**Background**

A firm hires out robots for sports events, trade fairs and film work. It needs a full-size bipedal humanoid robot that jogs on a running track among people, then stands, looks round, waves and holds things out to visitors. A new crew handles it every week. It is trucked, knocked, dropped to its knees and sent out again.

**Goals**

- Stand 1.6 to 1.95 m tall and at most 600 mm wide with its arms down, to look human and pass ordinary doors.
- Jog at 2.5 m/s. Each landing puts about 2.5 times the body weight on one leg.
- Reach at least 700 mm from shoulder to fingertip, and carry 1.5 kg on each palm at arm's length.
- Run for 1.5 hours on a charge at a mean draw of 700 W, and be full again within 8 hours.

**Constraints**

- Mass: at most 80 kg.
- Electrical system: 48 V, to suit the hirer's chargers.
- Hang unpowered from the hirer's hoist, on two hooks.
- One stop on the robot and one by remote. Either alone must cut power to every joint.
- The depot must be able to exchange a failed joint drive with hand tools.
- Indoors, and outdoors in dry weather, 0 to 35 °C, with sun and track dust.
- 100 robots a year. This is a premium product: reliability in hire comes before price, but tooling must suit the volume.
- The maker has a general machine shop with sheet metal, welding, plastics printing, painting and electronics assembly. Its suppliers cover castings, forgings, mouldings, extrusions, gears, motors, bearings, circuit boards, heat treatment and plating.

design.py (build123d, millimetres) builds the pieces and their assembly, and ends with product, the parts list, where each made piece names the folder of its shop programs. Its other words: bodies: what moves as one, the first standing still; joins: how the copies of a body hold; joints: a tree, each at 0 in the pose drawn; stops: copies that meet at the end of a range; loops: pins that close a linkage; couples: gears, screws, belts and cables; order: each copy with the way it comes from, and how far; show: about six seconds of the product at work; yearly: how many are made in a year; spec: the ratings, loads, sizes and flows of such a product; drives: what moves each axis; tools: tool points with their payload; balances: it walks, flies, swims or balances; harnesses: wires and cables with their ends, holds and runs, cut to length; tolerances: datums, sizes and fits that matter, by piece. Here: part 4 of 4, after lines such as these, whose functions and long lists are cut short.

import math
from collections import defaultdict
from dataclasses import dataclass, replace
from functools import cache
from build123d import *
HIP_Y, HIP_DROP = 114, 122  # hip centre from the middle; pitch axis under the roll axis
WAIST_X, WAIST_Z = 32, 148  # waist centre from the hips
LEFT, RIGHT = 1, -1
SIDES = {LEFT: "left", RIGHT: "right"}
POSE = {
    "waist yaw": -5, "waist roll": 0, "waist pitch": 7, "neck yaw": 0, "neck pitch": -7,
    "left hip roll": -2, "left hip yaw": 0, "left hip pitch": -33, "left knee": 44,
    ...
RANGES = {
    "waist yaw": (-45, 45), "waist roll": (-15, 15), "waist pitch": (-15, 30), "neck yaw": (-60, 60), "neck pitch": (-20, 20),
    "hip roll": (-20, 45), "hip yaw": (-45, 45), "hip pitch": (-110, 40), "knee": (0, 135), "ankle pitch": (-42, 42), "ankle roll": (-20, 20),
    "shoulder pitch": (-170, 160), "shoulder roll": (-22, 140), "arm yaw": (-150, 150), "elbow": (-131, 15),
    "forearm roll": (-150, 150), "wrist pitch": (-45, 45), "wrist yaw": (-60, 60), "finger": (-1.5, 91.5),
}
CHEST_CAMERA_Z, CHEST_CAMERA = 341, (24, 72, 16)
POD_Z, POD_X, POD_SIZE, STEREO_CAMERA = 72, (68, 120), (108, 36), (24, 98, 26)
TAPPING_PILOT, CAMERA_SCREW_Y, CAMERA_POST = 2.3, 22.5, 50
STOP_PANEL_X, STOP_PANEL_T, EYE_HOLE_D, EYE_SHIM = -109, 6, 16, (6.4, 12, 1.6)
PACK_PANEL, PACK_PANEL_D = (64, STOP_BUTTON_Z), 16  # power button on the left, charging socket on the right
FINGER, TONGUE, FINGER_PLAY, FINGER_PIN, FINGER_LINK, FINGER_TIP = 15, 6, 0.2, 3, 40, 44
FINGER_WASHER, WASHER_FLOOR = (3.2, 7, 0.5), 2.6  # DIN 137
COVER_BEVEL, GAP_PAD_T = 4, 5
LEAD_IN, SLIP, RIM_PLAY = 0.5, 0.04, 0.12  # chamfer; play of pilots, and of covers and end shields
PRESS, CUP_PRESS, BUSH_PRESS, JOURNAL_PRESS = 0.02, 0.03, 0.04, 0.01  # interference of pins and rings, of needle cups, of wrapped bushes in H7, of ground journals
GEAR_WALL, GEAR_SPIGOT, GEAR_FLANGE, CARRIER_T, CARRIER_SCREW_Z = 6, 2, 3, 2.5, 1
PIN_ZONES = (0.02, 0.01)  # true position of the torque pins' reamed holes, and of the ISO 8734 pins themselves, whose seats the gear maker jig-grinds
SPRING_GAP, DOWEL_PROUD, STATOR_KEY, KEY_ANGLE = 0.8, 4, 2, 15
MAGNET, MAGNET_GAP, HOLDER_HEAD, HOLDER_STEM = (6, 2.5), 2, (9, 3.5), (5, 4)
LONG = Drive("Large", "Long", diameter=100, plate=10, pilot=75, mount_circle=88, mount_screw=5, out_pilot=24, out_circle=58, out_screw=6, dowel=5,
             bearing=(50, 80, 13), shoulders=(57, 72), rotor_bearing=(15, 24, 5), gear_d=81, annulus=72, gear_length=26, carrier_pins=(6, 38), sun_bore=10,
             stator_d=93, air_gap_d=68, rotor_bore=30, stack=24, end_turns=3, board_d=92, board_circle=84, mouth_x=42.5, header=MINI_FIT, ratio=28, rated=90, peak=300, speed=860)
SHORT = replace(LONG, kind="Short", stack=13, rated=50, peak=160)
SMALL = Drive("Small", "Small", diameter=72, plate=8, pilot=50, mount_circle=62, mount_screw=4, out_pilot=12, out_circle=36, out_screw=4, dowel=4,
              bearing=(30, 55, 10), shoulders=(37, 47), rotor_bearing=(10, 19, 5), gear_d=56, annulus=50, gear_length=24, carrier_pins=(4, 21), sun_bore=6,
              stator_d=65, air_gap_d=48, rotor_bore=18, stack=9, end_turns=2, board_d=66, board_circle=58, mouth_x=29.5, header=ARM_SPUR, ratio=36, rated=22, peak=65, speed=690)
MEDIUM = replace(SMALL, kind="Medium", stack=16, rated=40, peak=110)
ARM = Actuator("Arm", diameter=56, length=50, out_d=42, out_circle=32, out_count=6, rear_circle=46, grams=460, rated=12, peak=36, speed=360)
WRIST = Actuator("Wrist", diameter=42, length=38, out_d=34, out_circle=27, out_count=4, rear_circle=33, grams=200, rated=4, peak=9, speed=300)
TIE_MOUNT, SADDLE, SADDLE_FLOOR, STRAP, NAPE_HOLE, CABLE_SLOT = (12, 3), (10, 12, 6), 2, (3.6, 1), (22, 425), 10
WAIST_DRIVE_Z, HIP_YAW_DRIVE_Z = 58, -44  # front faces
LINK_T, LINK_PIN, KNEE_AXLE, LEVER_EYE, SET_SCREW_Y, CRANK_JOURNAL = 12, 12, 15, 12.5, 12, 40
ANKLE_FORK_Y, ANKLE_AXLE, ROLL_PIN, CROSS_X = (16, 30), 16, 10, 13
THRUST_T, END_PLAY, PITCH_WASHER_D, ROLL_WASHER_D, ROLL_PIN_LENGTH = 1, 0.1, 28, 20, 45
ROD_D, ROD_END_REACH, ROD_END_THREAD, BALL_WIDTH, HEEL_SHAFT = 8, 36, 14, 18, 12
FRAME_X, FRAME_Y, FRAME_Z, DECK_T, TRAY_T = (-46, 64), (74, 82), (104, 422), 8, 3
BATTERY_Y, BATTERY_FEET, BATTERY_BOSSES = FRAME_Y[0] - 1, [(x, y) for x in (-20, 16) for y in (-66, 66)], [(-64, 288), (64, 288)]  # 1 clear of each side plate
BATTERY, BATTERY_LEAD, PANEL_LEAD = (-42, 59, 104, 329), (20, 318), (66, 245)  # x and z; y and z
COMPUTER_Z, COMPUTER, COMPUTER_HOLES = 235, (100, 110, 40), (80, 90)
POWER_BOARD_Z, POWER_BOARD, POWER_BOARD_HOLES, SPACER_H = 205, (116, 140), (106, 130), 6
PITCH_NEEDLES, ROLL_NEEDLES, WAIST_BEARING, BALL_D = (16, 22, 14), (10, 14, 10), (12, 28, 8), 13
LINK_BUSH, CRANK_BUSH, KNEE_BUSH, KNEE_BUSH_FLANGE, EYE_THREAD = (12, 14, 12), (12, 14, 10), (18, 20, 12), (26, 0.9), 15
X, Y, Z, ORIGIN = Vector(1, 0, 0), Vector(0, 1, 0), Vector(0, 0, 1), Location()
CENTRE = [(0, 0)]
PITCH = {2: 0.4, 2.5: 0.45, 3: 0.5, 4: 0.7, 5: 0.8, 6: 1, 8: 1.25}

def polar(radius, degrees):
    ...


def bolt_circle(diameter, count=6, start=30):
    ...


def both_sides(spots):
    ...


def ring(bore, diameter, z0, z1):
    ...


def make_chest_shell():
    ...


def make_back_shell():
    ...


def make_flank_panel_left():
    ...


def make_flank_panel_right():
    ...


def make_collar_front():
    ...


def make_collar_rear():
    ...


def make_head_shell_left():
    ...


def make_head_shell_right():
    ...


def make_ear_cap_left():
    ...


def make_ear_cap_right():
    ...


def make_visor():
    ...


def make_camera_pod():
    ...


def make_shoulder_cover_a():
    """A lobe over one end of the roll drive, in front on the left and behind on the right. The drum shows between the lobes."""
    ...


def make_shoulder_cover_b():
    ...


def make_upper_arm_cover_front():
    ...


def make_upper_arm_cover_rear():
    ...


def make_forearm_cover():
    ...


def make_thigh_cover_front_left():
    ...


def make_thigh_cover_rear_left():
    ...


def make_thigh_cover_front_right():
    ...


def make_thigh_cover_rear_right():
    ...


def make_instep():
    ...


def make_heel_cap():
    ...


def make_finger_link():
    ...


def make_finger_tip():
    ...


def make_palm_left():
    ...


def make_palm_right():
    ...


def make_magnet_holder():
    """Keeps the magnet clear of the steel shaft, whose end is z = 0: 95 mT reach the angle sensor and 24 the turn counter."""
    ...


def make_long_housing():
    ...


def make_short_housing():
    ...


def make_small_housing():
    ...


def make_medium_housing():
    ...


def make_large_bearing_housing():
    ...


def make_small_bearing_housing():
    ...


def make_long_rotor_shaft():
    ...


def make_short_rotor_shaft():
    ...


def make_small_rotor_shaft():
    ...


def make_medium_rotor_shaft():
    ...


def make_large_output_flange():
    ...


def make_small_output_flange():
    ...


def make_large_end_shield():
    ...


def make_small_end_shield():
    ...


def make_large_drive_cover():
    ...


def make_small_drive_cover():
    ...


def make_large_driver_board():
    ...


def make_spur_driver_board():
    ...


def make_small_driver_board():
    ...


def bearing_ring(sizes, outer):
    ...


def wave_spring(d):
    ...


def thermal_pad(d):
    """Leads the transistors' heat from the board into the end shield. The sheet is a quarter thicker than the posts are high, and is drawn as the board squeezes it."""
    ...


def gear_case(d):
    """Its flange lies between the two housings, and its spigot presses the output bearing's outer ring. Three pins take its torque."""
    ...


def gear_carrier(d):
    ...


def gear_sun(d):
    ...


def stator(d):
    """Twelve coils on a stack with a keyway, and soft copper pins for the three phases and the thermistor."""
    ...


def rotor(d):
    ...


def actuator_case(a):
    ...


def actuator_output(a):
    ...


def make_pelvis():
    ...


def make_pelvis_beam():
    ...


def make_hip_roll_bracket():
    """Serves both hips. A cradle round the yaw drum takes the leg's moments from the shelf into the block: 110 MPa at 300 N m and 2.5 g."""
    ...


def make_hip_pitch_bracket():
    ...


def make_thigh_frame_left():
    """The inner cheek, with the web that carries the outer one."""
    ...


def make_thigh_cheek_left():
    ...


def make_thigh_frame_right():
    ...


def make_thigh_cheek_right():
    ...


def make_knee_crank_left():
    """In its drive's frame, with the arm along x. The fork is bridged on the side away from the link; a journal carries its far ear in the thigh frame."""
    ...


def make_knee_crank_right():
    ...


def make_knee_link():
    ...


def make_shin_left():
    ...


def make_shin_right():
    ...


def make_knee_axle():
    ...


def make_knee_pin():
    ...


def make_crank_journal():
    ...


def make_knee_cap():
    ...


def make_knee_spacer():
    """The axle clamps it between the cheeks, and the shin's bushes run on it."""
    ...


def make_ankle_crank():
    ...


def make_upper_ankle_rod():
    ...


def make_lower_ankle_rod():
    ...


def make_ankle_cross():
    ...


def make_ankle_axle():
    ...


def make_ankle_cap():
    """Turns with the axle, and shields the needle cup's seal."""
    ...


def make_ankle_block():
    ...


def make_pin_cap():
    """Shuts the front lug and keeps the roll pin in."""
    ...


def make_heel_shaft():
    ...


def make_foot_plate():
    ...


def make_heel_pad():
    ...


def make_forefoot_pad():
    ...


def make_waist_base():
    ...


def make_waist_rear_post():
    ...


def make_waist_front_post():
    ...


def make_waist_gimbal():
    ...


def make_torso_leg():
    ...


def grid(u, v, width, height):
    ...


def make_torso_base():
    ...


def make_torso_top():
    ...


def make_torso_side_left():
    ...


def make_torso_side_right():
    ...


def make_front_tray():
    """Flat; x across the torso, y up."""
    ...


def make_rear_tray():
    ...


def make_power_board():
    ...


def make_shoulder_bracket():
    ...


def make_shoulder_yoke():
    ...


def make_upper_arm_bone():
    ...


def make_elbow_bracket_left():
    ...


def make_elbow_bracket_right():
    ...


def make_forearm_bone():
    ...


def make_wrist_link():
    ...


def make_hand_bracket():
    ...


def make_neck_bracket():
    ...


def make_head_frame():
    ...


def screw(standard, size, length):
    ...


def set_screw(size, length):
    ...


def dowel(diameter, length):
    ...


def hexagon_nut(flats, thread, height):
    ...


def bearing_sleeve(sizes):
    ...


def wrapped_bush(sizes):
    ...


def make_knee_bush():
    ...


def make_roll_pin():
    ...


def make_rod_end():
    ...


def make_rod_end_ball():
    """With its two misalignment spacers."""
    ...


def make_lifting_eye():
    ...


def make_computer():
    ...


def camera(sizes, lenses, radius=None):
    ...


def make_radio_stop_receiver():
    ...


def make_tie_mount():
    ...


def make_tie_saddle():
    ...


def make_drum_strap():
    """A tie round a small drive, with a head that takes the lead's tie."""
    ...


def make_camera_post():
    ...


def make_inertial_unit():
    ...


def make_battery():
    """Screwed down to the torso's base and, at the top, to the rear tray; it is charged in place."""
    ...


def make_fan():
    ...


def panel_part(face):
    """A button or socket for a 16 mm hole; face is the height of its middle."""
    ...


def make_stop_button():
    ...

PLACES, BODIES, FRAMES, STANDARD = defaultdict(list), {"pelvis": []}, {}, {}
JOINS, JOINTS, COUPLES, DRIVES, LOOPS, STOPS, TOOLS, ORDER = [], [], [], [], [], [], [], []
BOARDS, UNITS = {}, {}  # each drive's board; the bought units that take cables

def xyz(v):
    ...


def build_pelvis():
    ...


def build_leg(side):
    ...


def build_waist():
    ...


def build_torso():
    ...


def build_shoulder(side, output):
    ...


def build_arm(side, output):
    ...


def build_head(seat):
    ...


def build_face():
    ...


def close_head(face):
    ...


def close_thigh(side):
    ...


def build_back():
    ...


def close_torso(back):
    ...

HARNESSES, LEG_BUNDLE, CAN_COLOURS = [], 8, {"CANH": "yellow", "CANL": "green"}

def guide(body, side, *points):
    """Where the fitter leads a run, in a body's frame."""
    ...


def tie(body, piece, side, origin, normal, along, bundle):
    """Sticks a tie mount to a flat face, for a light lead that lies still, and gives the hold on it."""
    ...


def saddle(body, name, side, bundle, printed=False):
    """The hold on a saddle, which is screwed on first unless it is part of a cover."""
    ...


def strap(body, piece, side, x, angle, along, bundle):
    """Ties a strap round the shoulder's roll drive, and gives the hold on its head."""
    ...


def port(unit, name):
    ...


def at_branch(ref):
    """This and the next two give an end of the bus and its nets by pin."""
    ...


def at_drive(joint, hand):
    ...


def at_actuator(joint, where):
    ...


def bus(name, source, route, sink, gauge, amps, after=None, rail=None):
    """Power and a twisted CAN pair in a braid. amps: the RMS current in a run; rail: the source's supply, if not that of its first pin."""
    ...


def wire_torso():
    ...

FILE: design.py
def wire_shoulder(side, laid_after):
    """The lead comes out through the back shell, and loops to the roll drive. Gives the holds that take the arm's lead under that drive."""
    s, nape = SIDES[side], saddle("torso", "nape", side, 5.5, printed=True)
    route = [98, *guide("torso", side, (-52, 24, 402), (-69, *NAPE_HOLE)), nape | {"after": "@back shell"}, 270, *guide("torso", side, (-88, 110, 415), (-66, 146, 412))]
    bus(f"Shoulder roll, {s}", at_drive(f"{s} shoulder pitch", side), route, at_drive(f"{s} shoulder roll", side), 22, 2.5, laid_after)
    HARNESSES[-1]["ends"]["b"]["after"] = "@back shell"
    return [strap(f"{s} shoulder", "Small drive cover", side, -31, 215, (0, *polar(1, 305)), 4.4), strap(f"{s} shoulder", "Small housing", side, -19, 305, (-0.3, *polar(1, 35)), 4.4)]


def wire_waist():
    bus("Waist roll", at_branch("J4"), [215, *guide("waist yoke", LEFT, (-85, 0, 70), (-135, -6, 75))], at_drive("waist roll", 1), 20, 5)
    bus("Waist pitch", at_drive("waist roll", -1), [166, *guide("waist yoke", LEFT, (-135, 25, 60), (-95, 63, 20))], at_drive("waist pitch", -1), 20, 4)
    nose = saddle("waist yoke", "nose", LEFT, 6)
    bus("Waist yaw", at_drive("waist pitch", 1), [218, *guide("waist yoke", LEFT, (-70, 63, -28), (-20, 61, -58)), nose, 190, *guide("pelvis", LEFT, (130, 25, 20))],
        at_drive("waist yaw", -1), 20, 2)
    keel = tie("pelvis", "Pelvis", LEFT, (-89, 0, -30), -Z, -X, 3.5)
    under = tie("pelvis", "Large drive cover", LEFT, (WAIST_X, 0, WAIST_DRIVE_Z + SHORT.rear_z), -Z, -X, 3.5)
    bus("Inertial unit", at_drive("waist yaw", 1), [110, *guide("pelvis", LEFT, (102, -8, -38)), under, 123, keel, 95, *guide("pelvis", LEFT, (-122, 0, -12))],
        (port("imu", "imu"), ("+12V", "CANH", "GND", "CANL")), 26, 0.05, rail="+12V_SPUR")


def wire_leg(side):
    s = SIDES[side]
    thigh, shin = f"{s} thigh", f"{s} shin"
    yoke = saddle("waist yoke", "yoke", side, LEG_BUNDLE)
    sleeve = saddle("pelvis", "sleeve top", side, LEG_BUNDLE)
    route = [255, *guide("waist yoke", side, (-64, 42 - 7 * side, 0), (-46, 32, -45)), yoke, 190, *guide("pelvis", side, (-75, 45, 80), (-70, 95, 75)), sleeve,
             110, *guide("pelvis", side, (-160, HIP_Y - 10, 90))]
    bus(f"Hip roll, {s}", at_branch("J2" if side == LEFT else "J3"), route, at_drive(f"{s} hip roll", side), 18, 21)
    high, low = (saddle(thigh, name, side, 6) for name in ("thigh high", "thigh low"))
    route = [200, *guide(thigh, side, (-45, 112, -225), (-18, 90, -222), (-8, 58, -192)), high, 138, low, 185, *guide(shin, side, (25, 50, -20), (52, 56, -65))]
    bus(f"Upper ankle, {s}", at_drive(f"{s} knee", 1), route, at_drive(f"{s} upper ankle crank", side), 20, 7)
    bus(f"Lower ankle, {s}", at_drive(f"{s} upper ankle crank", -side), [190, *guide(shin, side, (70, 0, -135))], at_drive(f"{s} lower ankle crank", -side), 20, 3.5)


def wire_hip(side):
    s = SIDES[side]
    hip, swivel, thigh = f"{s} hip", f"{s} hip swivel", f"{s} thigh"
    sleeve = saddle("pelvis", "sleeve side", side, LEG_BUNDLE)
    bus(f"Hip yaw, {s}", at_drive(f"{s} hip roll", -side), [215, *guide("pelvis", side, (-185, HIP_Y + 18, 135), (-148, HIP_Y + 36, 85)), sleeve, 150, *guide(hip, side, (-48, 76, 38))],
        at_drive(f"{s} hip yaw", -side), 18, 20)
    bracket = saddle(hip, "hip", side, LEG_BUNDLE)
    bus(f"Hip pitch, {s}", at_drive(f"{s} hip yaw", side), [115, *guide(hip, side, (-22, 78, 20)), bracket, 190, *guide(swivel, side, (-95, 75, -100))],
        at_drive(f"{s} hip pitch", -side), 18, 19)
    cover = saddle(thigh, "thigh cover", side, LEG_BUNDLE, printed=True)
    bus(f"Knee, {s}", at_drive(f"{s} hip pitch", side), [225, *guide(swivel, side, (-110, 76, -135)), cover, 175, *guide(thigh, side, (-70, 85, -130), (-66, 112, -176))],
        at_drive(f"{s} knee", -1), 18, 15)


def wire_arm(side, holds):
    s = SIDES[side]
    upper, forearm = f"{s} upper arm", f"{s} forearm"
    inner, under = (hold | {"after": "@" + upper} for hold in holds)
    bight = guide(f"{s} shoulder yoke", side, (-28, 35, -24), (-4, 41, -8), (18, 32, -26), (8, 14, -42))  # a U that rolls on the drum as the arm lifts
    route = [70, *guide(f"{s} shoulder", side, (-27, -38, 28), (-28, -44, 8)), inner, 69, *guide(f"{s} shoulder", side, (-24, -6, -42)), under, 155, *bight]
    bus(f"Arm yaw, {s}", at_drive(f"{s} shoulder roll", -side), route, at_actuator(f"{s} arm yaw", "output"), 24, 0.8, UNITS[f"{s} arm yaw"][0][0], "+48V_ARM")
    HARNESSES[-1]["ends"]["a"]["after"] = "@" + upper
    bus(f"Elbow, {s}", at_actuator(f"{s} arm yaw", "rear"), [195, *guide(upper, side, (-15, -8, -145), (-15, -16, -200), (-14, -26, -246), (-5, -40, -266))],
        at_actuator(f"{s} elbow", "output"), 24, 0.7, "@" + upper)
    bus(f"Forearm roll, {s}", at_actuator(f"{s} elbow", "side"), [57], at_actuator(f"{s} forearm roll", "output"), 24, 0.3)
    bus(f"Wrist pitch, {s}", at_actuator(f"{s} forearm roll", "rear"), [125, *guide(forearm, side, (-14, -8, -138), (-14, -14, -168), (-11, -30, -183))],
        at_actuator(f"{s} wrist pitch", "output"), 24, 0.2, f"@{s} hand")
    bus(f"Wrist yaw, {s}", at_actuator(f"{s} wrist pitch", "side"), [80], at_actuator(f"{s} wrist yaw", "output"), 24, 0.1)


# ---------------------------------------------------------------- the robot, put together from the pelvis out
build_pelvis()
build_waist()
for limb in SIDES:
    build_leg(limb)
shoulder_outputs, neck_yaw_seat = build_torso()
roll_outputs = {limb: build_shoulder(limb, shoulder_outputs[limb]) for limb in SIDES}
build_head(neck_yaw_seat)
face_steps, back_steps = build_face(), build_back()
wire_torso()
wire_waist()
for limb in SIDES:
    wire_leg(limb)
before_covers = ORDER[-1]["put"][0]
for inside in HARNESSES:
    inside["after"] = before_covers
close_torso(back_steps)
close_head(face_steps)
for limb in SIDES:
    arm_holds = wire_shoulder(limb, before_covers)
    build_arm(limb, roll_outputs[limb])
    wire_arm(limb, arm_holds)
    close_thigh(limb)
    wire_hip(limb)


def keyframe(seconds, angles):
    drawn = {joint["name"]: RANGES["ankle pitch"][0] - joint["range"][0] for joint in JOINTS if joint["name"].endswith("ankle crank")} | POSE
    return {"move": {name: round(angle - drawn[name], 1) for name, angle in angles.items()}, "seconds": seconds}

def stride(phase):
    angles = {"waist yaw": (0, 10, 0, -10)[phase], "waist roll": (-3, 0, 3, 0)[phase], "waist pitch": (11, 7)[phase % 2], "neck yaw": (0, -10, 0, 10)[phase]}
    for side, s in SIDES.items():
        hip, knee, roll, yaw, shoulder, elbow = GAIT[(phase + 1 + side) % 4]
        angles |= {f"{s} hip pitch": hip, f"{s} knee": knee, f"{s} hip roll": roll, f"{s} hip yaw": yaw, f"{s} shoulder pitch": shoulder, f"{s} elbow": elbow,
                   f"{s} shoulder roll": 16, f"{s} arm yaw": 0, **{f"{s} {level} ankle crank": max(-hip - knee, -35) for level in ("upper", "lower")}}
    return angles


GAIT = [(-42, 92, 3, 0, 0, -100), (-33, 44, 0, 4, 25, -105), (-24, 50, -2, 0, 0, -100), (9, 32, 0, -3, -25, -85)]
WAVE = {"right shoulder pitch": -75, "right shoulder roll": 40, "right elbow": -90, "right forearm roll": -70, "right wrist pitch": 10, "left forearm roll": 25,
        "left wrist pitch": 15, "left wrist yaw": 15, "neck yaw": -35, "neck pitch": 5}
SHOW = [keyframe(0.4, stride(k % 4)) for k in range(8)]
SHOW += [keyframe(seconds, WAVE | {"right arm yaw": angle, "right wrist yaw": angle / 2}) for seconds, angle in ((0.9, 40), (0.5, 0), (0.5, 40))]
SHOW += [{"move": {name: 0 for move in SHOW for name in move["move"]}, "seconds": 0.9}]


# ---------------------------------------------------------------- close tolerances
def pin_tolerances(d):
    """Both rings of pressed pins are held to the register of their piece, so that any gear set goes into any housing and flange."""
    def drawing(face_z, face_d, register_d, register_z, spots, diameter, z, zone):
        return {"general": "ISO 2768-mK", "datums": [[0, -face_d / 2, face_z], [0, -register_d / 2, register_z]],
                "features": [{"at": xyz((x, y, z)), "d": diameter, "position": zone} for x, y in spots]}

    (pin, circle), (hole_zone, pin_zone), (bore, outside, _) = d.carrier_pins, PIN_ZONES, d.bearing
    outer, inner, flange = bolt_circle(d.mount_circle, 3, KEY_ANGLE), bolt_circle(circle), d.gear_z - GEAR_SPIGOT
    return {f"{d.size} bearing housing": drawing(d.bearing_z, outside - 2, outside, d.gear_z + 2, outer, d.dowel - PRESS, flange + 2, hole_zone),
            f"{d.size} gear case": drawing(d.gear_z, outside - 2, outside - SLIP, flange + 1, outer, d.dowel, flange + 2, pin_zone),
            f"{d.size} output flange": drawing(d.bearing_z, bore + 2, bore, d.bearing_z - 2, inner, pin - PRESS, d.hub_z + 2, hole_zone),
            f"{d.size} planet carrier": drawing(d.gear_z, bore + 2, bore, d.gear_z + 2, inner, pin, d.hub_z + 2, pin_zone)}


# ---------------------------------------------------------------- the list of pieces
def made(material, finish, *names):
    return {name: {"folder": name.lower().replace(" ", "_"), "material": material, "finish": finish} for name in names}


def bought(what, grams, finish="steel", material="steel", **more):
    return {"bought": what, "grams": grams, "finish": finish, "material": material, **more}


def threads(size, spots, z0, z1, male=False, pitch=None):
    return [{"male": male, "d": size, "pitch": pitch or PITCH[size], "from": [x, y, z0], "to": [x, y, z1]} for x, y in spots]


def sided(*names):
    return [f"{name} {s}" for name in names for s in SIDES.values()]


BLACK, GUNMETAL, SILVER = "#1c1d20 anodised aluminium", "#3a3638 anodised aluminium", "#c4c6ca paint"
PIECES = {
    **made("aluminium 7075-T6", BLACK, "Pelvis", "Pelvis beam", "Hip roll bracket", "Hip pitch bracket", "Ankle crank", "Ankle block", "Foot plate", "Waist base",
           "Waist rear post", "Waist front post", "Waist gimbal", "Torso leg", "Torso base", "Torso top", "Shoulder bracket", "Shoulder yoke", "Upper arm bone",
           "Forearm bone", "Wrist link", "Hand bracket", "Neck bracket", "Head frame", "Large output flange", "Small output flange", "Large bearing housing", "Small bearing housing",
           *sided("Thigh frame", "Thigh cheek", "Knee crank", "Shin", "Torso side", "Elbow bracket")),
    **made("aluminium 7075-T6", "aluminium", "Knee link"),
    **made("aluminium 7075-T6", GUNMETAL, "Long housing", "Short housing", "Medium housing", "Small housing"),
    **made("aluminium 6061-T6", GUNMETAL, "Large drive cover", "Small drive cover"),
    **made("aluminium 6061-T6", "aluminium", "Large end shield", "Small end shield", "Magnet holder", "Ankle cap"),
    **made("aluminium 5052-H32", "aluminium", "Front tray", "Rear tray"),
    **made("alloy steel 42CrMo4", "blackened steel", "Long rotor shaft", "Short rotor shaft", "Medium rotor shaft", "Small rotor shaft", "Ankle cross"),
    **made("alloy steel 42CrMo4", "nickel", "Knee axle", "Knee cap", "Knee spacer", "Heel shaft"),
    **made("bearing steel 100Cr6", "steel", "Ankle axle", "Knee pin", "Crank journal"),
    **made("stainless steel 304", "stainless steel", "Upper ankle rod", "Lower ankle rod", "Pin cap"),
    **made("rubber", "black rubber", "Heel pad", "Forefoot pad"),
    **made("ASA", SILVER, "Chest shell", "Back shell", "Camera pod", "Shoulder cover A", "Shoulder cover B", "Upper arm cover front", "Upper arm cover rear",
           *sided("Head shell", "Thigh cover front", "Thigh cover rear")),
    **made("ASA", "#1a1a1c plastic", "Visor", "Finger link", "Finger tip", "Heel cap", *sided("Flank panel", "Ear cap", "Palm")),
    **made("ASA", "#252b3a plastic", "Forearm cover", "Instep", "Collar front", "Collar rear"),
    **made("FR4", "green", "Large driver board", "Spur driver board", "Small driver board", "Power board"),
    **{name: {"bought": f"{standard} {'' if standard == 'TAPPING' else 'M'}{size}x{length}", "finish": "blackened steel"} for name, (standard, size, length) in STANDARD.items()},
    **{f"Bearing {number} {race} ring": {"bought": f"BEARING {number}"} for number in (6800, 6802, 6001) for race in ("inner", "outer")},
    "Dowel 5x10": {"bought": "ISO2338 5x10"}, "Dowel 4x10": {"bought": "ISO2338 4x10"}, "Dowel 2x10": {"bought": "ISO2338 2x10"}, "Finger pin": {"bought": "ISO2338 3x14"},
    "Waist pin": bought("hardened, ground dowel pin ISO 8734 12 x 35", 31), "Roll pin": bought("hardened, ground dowel pin with extraction thread ISO 8735 10 x 45", 25),
    "Set screw M4x6, thread lock": {"bought": "ISO4026 M4x6", "finish": "blackened steel"}, "Eye shim": {"bought": "ISO7089 M6"},
    "Lock nut M8": {"bought": "ISO4035 M8"}, "Wave washer": {"bought": "DIN137 M3"},
    "Encoder magnet": bought("diametric encoder magnet 6 x 2.5", 0.5, "nickel"),
    "Pitch thrust washer": bought("PTFE-faced bronze thrust washer 16 x 28 x 1", 3, "brass", "phosphor bronze"),
    "Roll thrust washer": bought("PTFE-faced bronze thrust washer 10 x 20 x 1", 2, "brass", "phosphor bronze"),
    "Link bush": bought("PTFE-lined wrapped bush ISO 3547, 12 x 14 x 12", 3.5),
    "Crank bush": bought("PTFE-lined wrapped bush ISO 3547, 12 x 14 x 10", 3),
    "Knee bush": bought("PTFE-lined flanged bush ISO 3547, 18 x 20 x 12", 6.5),
    "Needle bearing HK1614": bought("drawn cup needle bearing HK1614-RS, sealed on the outer side, 16 x 22 x 14", 13),
    "Needle bearing HK1010": bought("drawn cup needle bearing HK1010, 10 x 14 x 10", 4),
    "Rod end": bought("rod end SI 8 to ISO 12240-4, with misalignment spacers for M6", 34, threads=threads(ROD_D, CENTRE, -ROD_END_REACH, ROD_END_THREAD + 2 - ROD_END_REACH)),
    "Rod end ball": bought("rod end SI 8 to ISO 12240-4, with misalignment spacers for M6", 9),
    "Lifting eye": bought("eye bolt M6", 18, "stainless steel", threads=threads(6, CENTRE, 0, -EYE_THREAD, True)),
    "Camera post": bought("hexagon standoff M3 x 50, male and female", 8, "brass", "brass", threads=threads(3, CENTRE, 0, 9) + threads(3, CENTRE, CAMERA_POST, CAMERA_POST + 6, True)),
    "Tie mount": bought("self-adhesive cable tie mount 12 x 12", 0.3, "black plastic", "PA6"),
    "Tie saddle": bought("screw-on cable tie saddle 12 x 10, for M3", 0.5, "black plastic", "PA6"),
    "Drum strap": bought("cable tie 3.6 x 290 with mounting head", 1.2, "black plastic", "PA6"),
    "Board spacer": bought("round spacer 3.2 x 6 x 6", 0.4, "aluminium", "aluminium"),
    "Battery": bought("lithium-ion battery pack 48 V 30 Ah in a hard metal case, with protection board (BMS), thermistor, switch lead, fused charging lead and keyed plug", 6900, "dark grey paint", "aluminium",
                      threads=threads(5, BATTERY_FEET, BATTERY[2], BATTERY[2] + 10)
                      + [{"male": False, "d": 5, "pitch": PITCH[5], "from": [FRAME_X[0], y, z], "to": [FRAME_X[0] + 10, y, z]} for y, z in BATTERY_BOSSES]),
    "Computer": bought("embedded motion computer 12 V 40 W with six CAN ports and Wi-Fi", 620, "dark grey paint", "aluminium", threads=threads(4, grid(0, 0, *COMPUTER_HOLES), 0, 9)),
    "Stereo camera": bought("USB stereo camera, 63 mm base", 60, "black plastic", "ABS", threads=threads(3, both_sides([(CAMERA_SCREW_Y, 0)]), 0, 9)),
    "Depth camera": bought("USB depth camera", 45, "black plastic", "ABS", threads=threads(3, both_sides([(CAMERA_SCREW_Y, 0)]), 0, 9)),
    "Radio stop receiver": bought("radio stop receiver 12 V with two relay contacts", 30, "black plastic", "ABS", threads=threads(3, both_sides([(15, 0)]), 0, 9)),
    "Inertial unit": bought("inertial measurement unit (IMU), 12 V, CAN with terminator", 30, "#b03020 paint", "aluminium"),
    "Fan": bought("fan 60 x 10, 12 V 2 W", 28, "black plastic", "PBT-GF30"),
    "Stop button": bought("emergency stop button 22 mm, two normally closed contacts, 3 A", 35, "#c0281e plastic", "PA6", threads=threads(22, CENTRE, 0, -26, True, 1)),
    "Stop button nut": bought("panel nut M22 x 1", 3, "black plastic", "PA6", threads=threads(22, CENTRE, 0, 4, pitch=1)),
    "Power button": bought("latching push button 16 mm", 12, "stainless steel", threads=threads(PACK_PANEL_D, CENTRE, 0, -20, True, 1)),
    "Charging socket": bought("keyed two-pole charging socket 16 mm, 60 V 7 A", 12, "nickel", "brass", threads=threads(PACK_PANEL_D, CENTRE, 0, -20, True, 1)),
    "Panel nut": bought("panel nut M16 x 1", 3, "nickel", "brass", threads=threads(PACK_PANEL_D, CENTRE, 0, 3, pitch=1)),
}
for d, motor_grams in ((LONG, (560, 360)), (SHORT, (330, 200)), (MEDIUM, (190, 130)), (SMALL, (115, 75))):
    motor = f"frameless brushless motor {d.stator_d} x {d.stack}, 48 V, with thermistor"
    PIECES |= {f"{d.kind} stator": bought(motor, motor_grams[0], "copper"), f"{d.kind} rotor": bought(motor, motor_grams[1])}
for d, model, roller_grams, gear_grams in ((LONG, "RB5013UU", (120, 150), (300, 310, 14)), (SMALL, "RB3010UU", (50, 70), (155, 130, 4))):
    rollers, gears = "sealed crossed roller bearing {}, {} x {} x {}".format(model, *d.bearing), f"two-stage planetary reducer set {d.gear_d} mm, {d.ratio}:1"
    PIECES |= {
        f"{d.size} output bearing inner ring": bought(rollers, roller_grams[0]), f"{d.size} output bearing outer ring": bought(rollers, roller_grams[1]),
        f"{d.size} gear case": bought(gears, gear_grams[0], "blackened steel"),
        f"{d.size} planet carrier": bought(gears, gear_grams[1], threads=threads(d.out_screw, bolt_circle(d.carrier_pins[1], start=0), d.hub_z, d.gear_z - CARRIER_T)),
        f"{d.size} sun gear": bought(gears, gear_grams[2]),
        f"{d.size} thermal pad": bought(f"self-adhesive ultra-soft thermal gap pad, {GAP_PAD_T} mm, 5 W/mK", 3, "grey rubber", "silicone"),
        f"{d.size} wave spring": bought(f"bearing preload wave washer {d.rotor_bearing[1]} mm", 0.4, material="spring steel", flexible=True),
    }
for a in (ARM, WRIST):
    unit = f"strain wave servo actuator {a.diameter} x {a.length}, 48 V, {a.peak} N m, with encoder, CAN driver with switchable terminator, and slip ring"
    PIECES |= {
        f"{a.kind} actuator case": bought(unit, a.grams * 0.85, BLACK, "aluminium", threads=threads(3, bolt_circle(a.rear_circle, 4, 45), -a.length, 8 - a.length)),
        f"{a.kind} actuator output": bought(unit, a.grams * 0.15, threads=threads(3, bolt_circle(a.out_circle, a.out_count, 180 / a.out_count), 0, -8)),
    }


def copies(piece, shape):
    return [shape.moved(place) for place in PLACES[piece]]


def screws(piece):
    return copies(piece, screw(*STANDARD[piece]))


if __name__ == "__main__":
    assembly = Compound(children=[
        *copies("Pelvis", make_pelvis()),  # Pelvis
        *copies("Pelvis beam", make_pelvis_beam()),  # Pelvis beam
        *copies("Short housing", make_short_housing()),  # Short housing
        *copies("Large output flange", make_large_output_flange()),  # Large output flange
        *copies("Short rotor shaft", make_short_rotor_shaft()),  # Short rotor shaft
        *copies("Large end shield", make_large_end_shield()),  # Large end shield
        *copies("Large driver board", make_large_driver_board()),  # Large driver board
        *copies("Large drive cover", make_large_drive_cover()),  # Large drive cover
        *copies("Waist base", make_waist_base()),  # Waist base
        *copies("Waist rear post", make_waist_rear_post()),  # Waist rear post
        *copies("Small housing", make_small_housing()),  # Small housing
        *copies("Small output flange", make_small_output_flange()),  # Small output flange
        *copies("Small rotor shaft", make_small_rotor_shaft()),  # Small rotor shaft
        *copies("Small end shield", make_small_end_shield()),  # Small end shield
        *copies("Small driver board", make_small_driver_board()),  # Small driver board
        *copies("Small drive cover", make_small_drive_cover()),  # Small drive cover
        *copies("Medium housing", make_medium_housing()),  # Medium housing
        *copies("Medium rotor shaft", make_medium_rotor_shaft()),  # Medium rotor shaft
        *copies("Large bearing housing", make_large_bearing_housing()),  # Large bearing housing
        *copies("Small bearing housing", make_small_bearing_housing()),  # Small bearing housing
        *copies("Magnet holder", make_magnet_holder()),  # Magnet holder
        *copies("Spur driver board", make_spur_driver_board()),  # Spur driver board
        *copies("Waist gimbal", make_waist_gimbal()),  # Waist gimbal
        *copies("Waist front post", make_waist_front_post()),  # Waist front post
        *copies("Torso base", make_torso_base()),  # Torso base
        *copies("Torso leg", make_torso_leg()),  # Torso leg
        *copies("Long housing", make_long_housing()),  # Long housing
        *copies("Long rotor shaft", make_long_rotor_shaft()),  # Long rotor shaft
        *copies("Hip roll bracket", make_hip_roll_bracket()),  # Hip roll bracket
        *copies("Hip pitch bracket", make_hip_pitch_bracket()),  # Hip pitch bracket
        *copies("Thigh frame left", make_thigh_frame_left()),  # Thigh frame left
        *copies("Thigh cheek left", make_thigh_cheek_left()),  # Thigh cheek left
        *copies("Knee crank left", make_knee_crank_left()),  # Knee crank left
        *copies("Knee link", make_knee_link()),  # Knee link
        *copies("Shin left", make_shin_left()),  # Shin left
        *copies("Knee spacer", make_knee_spacer()),  # Knee spacer
        *copies("Ankle block", make_ankle_block()),  # Ankle block
        *copies("Heel shaft", make_heel_shaft()),  # Heel shaft
        *copies("Foot plate", make_foot_plate()),  # Foot plate
        *copies("Instep", make_instep()),  # Instep
        *copies("Heel cap", make_heel_cap()),  # Heel cap
        *copies("Heel pad", make_heel_pad()),  # Heel pad
        *copies("Forefoot pad", make_forefoot_pad()),  # Forefoot pad
        *copies("Ankle cross", make_ankle_cross()),  # Ankle cross
        *copies("Ankle axle", make_ankle_axle()),  # Ankle axle
        *copies("Ankle cap", make_ankle_cap()),  # Ankle cap
        *copies("Ankle crank", make_ankle_crank()),  # Ankle crank
        *copies("Upper ankle rod", make_upper_ankle_rod()),  # Upper ankle rod
        *copies("Lower ankle rod", make_lower_ankle_rod()),  # Lower ankle rod
        *copies("Knee axle", make_knee_axle()),  # Knee axle
        *copies("Knee cap", make_knee_cap()),  # Knee cap
        *copies("Knee pin", make_knee_pin()),  # Knee pin
        *copies("Crank journal", make_crank_journal()),  # Crank journal
        *copies("Pin cap", make_pin_cap()),  # Pin cap
        *copies("Thigh frame right", make_thigh_frame_right()),  # Thigh frame right
        *copies("Thigh cheek right", make_thigh_cheek_right()),  # Thigh cheek right
        *copies("Knee crank right", make_knee_crank_right()),  # Knee crank right
        *copies("Shin right", make_shin_right()),  # Shin right
        *copies("Torso side left", make_torso_side_left()),  # Torso side left
        *copies("Torso side right", make_torso_side_right()),  # Torso side right
        *copies("Torso top", make_torso_top()),  # Torso top
        *copies("Front tray", make_front_tray()),  # Front tray
        *copies("Rear tray", make_rear_tray()),  # Rear tray
        *copies("Power board", make_power_board()),  # Power board
        *copies("Flank panel left", make_flank_panel_left()),  # Flank panel left
        *copies("Shoulder bracket", make_shoulder_bracket()),  # Shoulder bracket
        *copies("Flank panel right", make_flank_panel_right()),  # Flank panel right
        *copies("Neck bracket", make_neck_bracket()),  # Neck bracket
        *copies("Head frame", make_head_frame()),  # Head frame
        *copies("Visor", make_visor()),  # Visor
        *copies("Camera pod", make_camera_pod()),  # Camera pod
        *copies("Back shell", make_back_shell()),  # Back shell
        *copies("Collar front", make_collar_front()),  # Collar front
        *copies("Collar rear", make_collar_rear()),  # Collar rear
        *copies("Chest shell", make_chest_shell()),  # Chest shell
        *copies("Head shell left", make_head_shell_left()),  # Head shell left
        *copies("Ear cap left", make_ear_cap_left()),  # Ear cap left
        *copies("Head shell right", make_head_shell_right()),  # Head shell right
        *copies("Ear cap right", make_ear_cap_right()),  # Ear cap right
        *copies("Shoulder yoke", make_shoulder_yoke()),  # Shoulder yoke
        *copies("Upper arm bone", make_upper_arm_bone()),  # Upper arm bone
        *copies("Shoulder cover A", make_shoulder_cover_a()),  # Shoulder cover A
        *copies("Shoulder cover B", make_shoulder_cover_b()),  # Shoulder cover B
        *copies("Upper arm cover front", make_upper_arm_cover_front()),  # Upper arm cover front
        *copies("Upper arm cover rear", make_upper_arm_cover_rear()),  # Upper arm cover rear
        *copies("Elbow bracket left", make_elbow_bracket_left()),  # Elbow bracket left
        *copies("Forearm bone", make_forearm_bone()),  # Forearm bone
        *copies("Wrist link", make_wrist_link()),  # Wrist link
        *copies("Palm left", make_palm_left()),  # Palm left
        *copies("Hand bracket", make_hand_bracket()),  # Hand bracket
        *copies("Finger link", make_finger_link()),  # Finger link
        *copies("Finger tip", make_finger_tip()),  # Finger tip
        *copies("Forearm cover", make_forearm_cover()),  # Forearm cover
        *copies("Thigh cover front left", make_thigh_cover_front_left()),  # Thigh cover front left
        *copies("Thigh cover rear left", make_thigh_cover_rear_left()),  # Thigh cover rear left
        *copies("Elbow bracket right", make_elbow_bracket_right()),  # Elbow bracket right
        *copies("Palm right", make_palm_right()),  # Palm right
        *copies("Thigh cover front right", make_thigh_cover_front_right()),  # Thigh cover front right
        *copies("Thigh cover rear right", make_thigh_cover_rear_right()),  # Thigh cover rear right
        *copies("Dowel 5x10", dowel(5, 10)),  # Dowel 5x10
        *copies("Dowel 4x10", dowel(4, 10)),  # Dowel 4x10
        *copies("Dowel 2x10", dowel(STATOR_KEY, 10)),  # Dowel 2x10
        *copies("Inertial unit", make_inertial_unit()),  # Inertial unit
        *copies("Large output bearing inner ring", bearing_ring(LONG.bearing, False)),  # Large output bearing inner ring
        *copies("Large output bearing outer ring", bearing_ring(LONG.bearing, True)),  # Large output bearing outer ring
        *copies("Large gear case", gear_case(LONG)),  # Large gear case
        *copies("Large planet carrier", gear_carrier(LONG)),  # Large planet carrier
        *copies("Large sun gear", gear_sun(LONG)),  # Large sun gear
        *copies("Short stator", stator(SHORT)),  # Short stator
        *copies("Bearing 6802 inner ring", bearing_ring(LONG.rotor_bearing, False)),  # Bearing 6802 inner ring
        *copies("Bearing 6802 outer ring", bearing_ring(LONG.rotor_bearing, True)),  # Bearing 6802 outer ring
        *copies("Short rotor", rotor(SHORT)),  # Short rotor
        *copies("Encoder magnet", ring(0, MAGNET[0], 0, MAGNET[1])),  # Encoder magnet
        *copies("Large wave spring", wave_spring(LONG)),  # Large wave spring
        *copies("Large thermal pad", thermal_pad(LONG)),  # Large thermal pad
        *copies("Small output bearing inner ring", bearing_ring(SMALL.bearing, False)),  # Small output bearing inner ring
        *copies("Small output bearing outer ring", bearing_ring(SMALL.bearing, True)),  # Small output bearing outer ring
        *copies("Small gear case", gear_case(SMALL)),  # Small gear case
        *copies("Small planet carrier", gear_carrier(SMALL)),  # Small planet carrier
        *copies("Small sun gear", gear_sun(SMALL)),  # Small sun gear
        *copies("Small stator", stator(SMALL)),  # Small stator
        *copies("Bearing 6800 inner ring", bearing_ring(SMALL.rotor_bearing, False)),  # Bearing 6800 inner ring
        *copies("Bearing 6800 outer ring", bearing_ring(SMALL.rotor_bearing, True)),  # Bearing 6800 outer ring
        *copies("Small rotor", rotor(SMALL)),  # Small rotor
        *copies("Medium stator", stator(MEDIUM)),  # Medium stator
        *copies("Medium rotor", rotor(MEDIUM)),  # Medium rotor
        *copies("Small wave spring", wave_spring(SMALL)),  # Small wave spring
        *copies("Small thermal pad", thermal_pad(SMALL)),  # Small thermal pad
        *copies("Waist pin", dowel(LINK_PIN, 35)),  # Waist pin
        *copies("Bearing 6001 inner ring", bearing_ring(WAIST_BEARING, False)),  # Bearing 6001 inner ring
        *copies("Bearing 6001 outer ring", bearing_ring(WAIST_BEARING, True)),  # Bearing 6001 outer ring
        *copies("Long stator", stator(LONG)),  # Long stator
        *copies("Long rotor", rotor(LONG)),  # Long rotor
        *copies("Crank bush", wrapped_bush(CRANK_BUSH)),  # Crank bush
        *copies("Link bush", wrapped_bush(LINK_BUSH)),  # Link bush
        *copies("Knee bush", make_knee_bush()),  # Knee bush
        *copies("Needle bearing HK1010", bearing_sleeve(ROLL_NEEDLES)),  # Needle bearing HK1010
        *copies("Needle bearing HK1614", bearing_sleeve(PITCH_NEEDLES)),  # Needle bearing HK1614
        *copies("Roll pin", make_roll_pin()),  # Roll pin
        *copies("Pitch thrust washer", ring(ANKLE_AXLE + 0.2, PITCH_WASHER_D, 0, THRUST_T)),  # Pitch thrust washer
        *copies("Roll thrust washer", ring(ROLL_PIN + 0.2, ROLL_WASHER_D, 0, THRUST_T)),  # Roll thrust washer
        *copies("Lock nut M8", hexagon_nut(13, 8, 4)),  # Lock nut M8
        *copies("Rod end", make_rod_end()),  # Rod end
        *copies("Rod end ball", make_rod_end_ball()),  # Rod end ball
        *copies("Set screw M4x6, thread lock", set_screw(4, 6)),  # Set screw M4x6, thread lock
        *copies("Fan", make_fan()),  # Fan
        *copies("Battery", make_battery()),  # Battery
        *copies("Wrist actuator output", actuator_output(WRIST)),  # Wrist actuator output
        *copies("Wrist actuator case", actuator_case(WRIST)),  # Wrist actuator case
        *copies("Eye shim", ring(*EYE_SHIM[:2], 0, EYE_SHIM[2])),  # Eye shim
        *copies("Lifting eye", make_lifting_eye()),  # Lifting eye
        *copies("Computer", make_computer()),  # Computer
        *copies("Depth camera", camera(CHEST_CAMERA, (-25, -8, 8, 25), 3)),  # Depth camera
        *copies("Camera post", make_camera_post()),  # Camera post
        *copies("Board spacer", ring(3.2, 6, 0, SPACER_H)),  # Board spacer
        *copies("Radio stop receiver", make_radio_stop_receiver()),  # Radio stop receiver
        *copies("Stereo camera", camera(STEREO_CAMERA, (-31.5, 31.5))),  # Stereo camera
        *copies("Stop button", make_stop_button()),  # Stop button
        *copies("Stop button nut", hexagon_nut(27, 22, 4)),  # Stop button nut
        *copies("Power button", panel_part(2.5)),  # Power button
        *copies("Panel nut", hexagon_nut(19, PACK_PANEL_D, 3)),  # Panel nut
        *copies("Charging socket", panel_part(-8)),  # Charging socket
        *copies("Tie mount", make_tie_mount()),  # Tie mount
        *copies("Tie saddle", make_tie_saddle()),  # Tie saddle
        *copies("Drum strap", make_drum_strap()),  # Drum strap
        *copies("Arm actuator output", actuator_output(ARM)),  # Arm actuator output
        *copies("Arm actuator case", actuator_case(ARM)),  # Arm actuator case
        *copies("Wave washer", ring(*FINGER_WASHER[:2], 0, FINGER_WASHER[2])),  # Wave washer
        *copies("Finger pin", dowel(FINGER_PIN, 14)),  # Finger pin
        *screws("Button screw M3x10"),  # Button screw M3x10
        *screws("Button screw M3x6"),  # Button screw M3x6
        *screws("Button screw M3x8"),  # Button screw M3x8
        *screws("Button screw M4x10, thread lock"),  # Button screw M4x10, thread lock
        *screws("Button screw M8x16, thread lock"),  # Button screw M8x16, thread lock
        *screws("Cap screw M2.5x6"),  # Cap screw M2.5x6
        *screws("Cap screw M3x10"),  # Cap screw M3x10
        *screws("Cap screw M3x12"),  # Cap screw M3x12
        *screws("Cap screw M3x16"),  # Cap screw M3x16
        *screws("Cap screw M3x25"),  # Cap screw M3x25
        *screws("Cap screw M4x10, thread lock"),  # Cap screw M4x10, thread lock
        *screws("Cap screw M4x12, thread lock"),  # Cap screw M4x12, thread lock
        *screws("Cap screw M4x16, thread lock"),  # Cap screw M4x16, thread lock
        *screws("Cap screw M4x30, thread lock"),  # Cap screw M4x30, thread lock
        *screws("Cap screw M4x40, thread lock"),  # Cap screw M4x40, thread lock
        *screws("Cap screw M5x10, thread lock"),  # Cap screw M5x10, thread lock
        *screws("Cap screw M5x16, thread lock"),  # Cap screw M5x16, thread lock
        *screws("Cap screw M5x20, thread lock"),  # Cap screw M5x20, thread lock
        *screws("Cap screw M6x12, thread lock"),  # Cap screw M6x12, thread lock
        *screws("Cap screw M6x16, thread lock"),  # Cap screw M6x16, thread lock
        *screws("Cap screw M6x20, thread lock"),  # Cap screw M6x20, thread lock
        *screws("Cap screw M6x25, thread lock"),  # Cap screw M6x25, thread lock
        *screws("Cap screw M8x25, thread lock"),  # Cap screw M8x25, thread lock
        *screws("Countersunk screw M6x20, thread lock"),  # Countersunk screw M6x20, thread lock
        *screws("Tapping screw 2.9x13"),  # Tapping screw 2.9x13
        *screws("Tapping screw 2.9x16"),  # Tapping screw 2.9x16
    ])

product = {
    "name": "Full-size bipedal humanoid robot",
    "yearly": 100,
    "balances": True,
    "pieces": PIECES, "bodies": BODIES, "joins": JOINS, "joints": JOINTS, "stops": STOPS, "loops": LOOPS, "couples": COUPLES,
    "drives": DRIVES, "tools": TOOLS, "order": ORDER,
    "show": SHOW,
    "tolerances": pin_tolerances(LONG) | pin_tolerances(SMALL),
    # Rails. VBAT: the pack's 48 V, 15 A on average and 35 A RMS in a run, on AWG8 through a 40 A fuse. Behind two transistor switches it feeds six branches on
    # time-lag blade fuses: each leg (25 A; three AWG18 a pole; 21 A RMS, 60 A at push-off), waist and each arm (10 A; two wires a pole), neck (3 A). The wire
    # steps down only behind a further fuse: the knee's board fuses the ankles (10 A), the shoulder roll's the actuators (3 A), the waist yaw's the inertial unit
    # (12 V, 0.5 A). 12 V, 5 A: the power board's converter, ahead of the switches, for the computer; fans and stop circuit have 1 A each. 5 V: USB, for the cameras.
    # Each planetary drive has its own driver board with bridge, rotor encoder, turn counter and thermistor input; the motor's pins are soldered into it. The strain
    # wave actuators bring driver and encoder. No joint has a brake. Each branch is one CAN line, with 120 ohm on the power board and 120 in its last unit: the
    # lower ankle (JP1 closed), wrist yaw, neck pitch and the inertial unit.
    # The stop button and the radio each have a contact for both switches. When it opens, each switch's own hardware timer starts and makes its LIVE line pulse, which
    # tells the computer to kneel the robot; when the time is up, the timer takes away the gate supply regardless. So either stop cuts all drives twice; the computer
    # proves each switch at every start.
    # Braking current goes back to the pack, also after a stop; if the pack refuses it, a chopper holds the bus at 56.5 V.
    # The power button wakes the pack's protection board, which also takes the 5 A of the charging socket.
    "harnesses": HARNESSES,
    "spec": {"grams": 63000, "volts": 48, "watts": 700, "run_hours": 1.5},
}
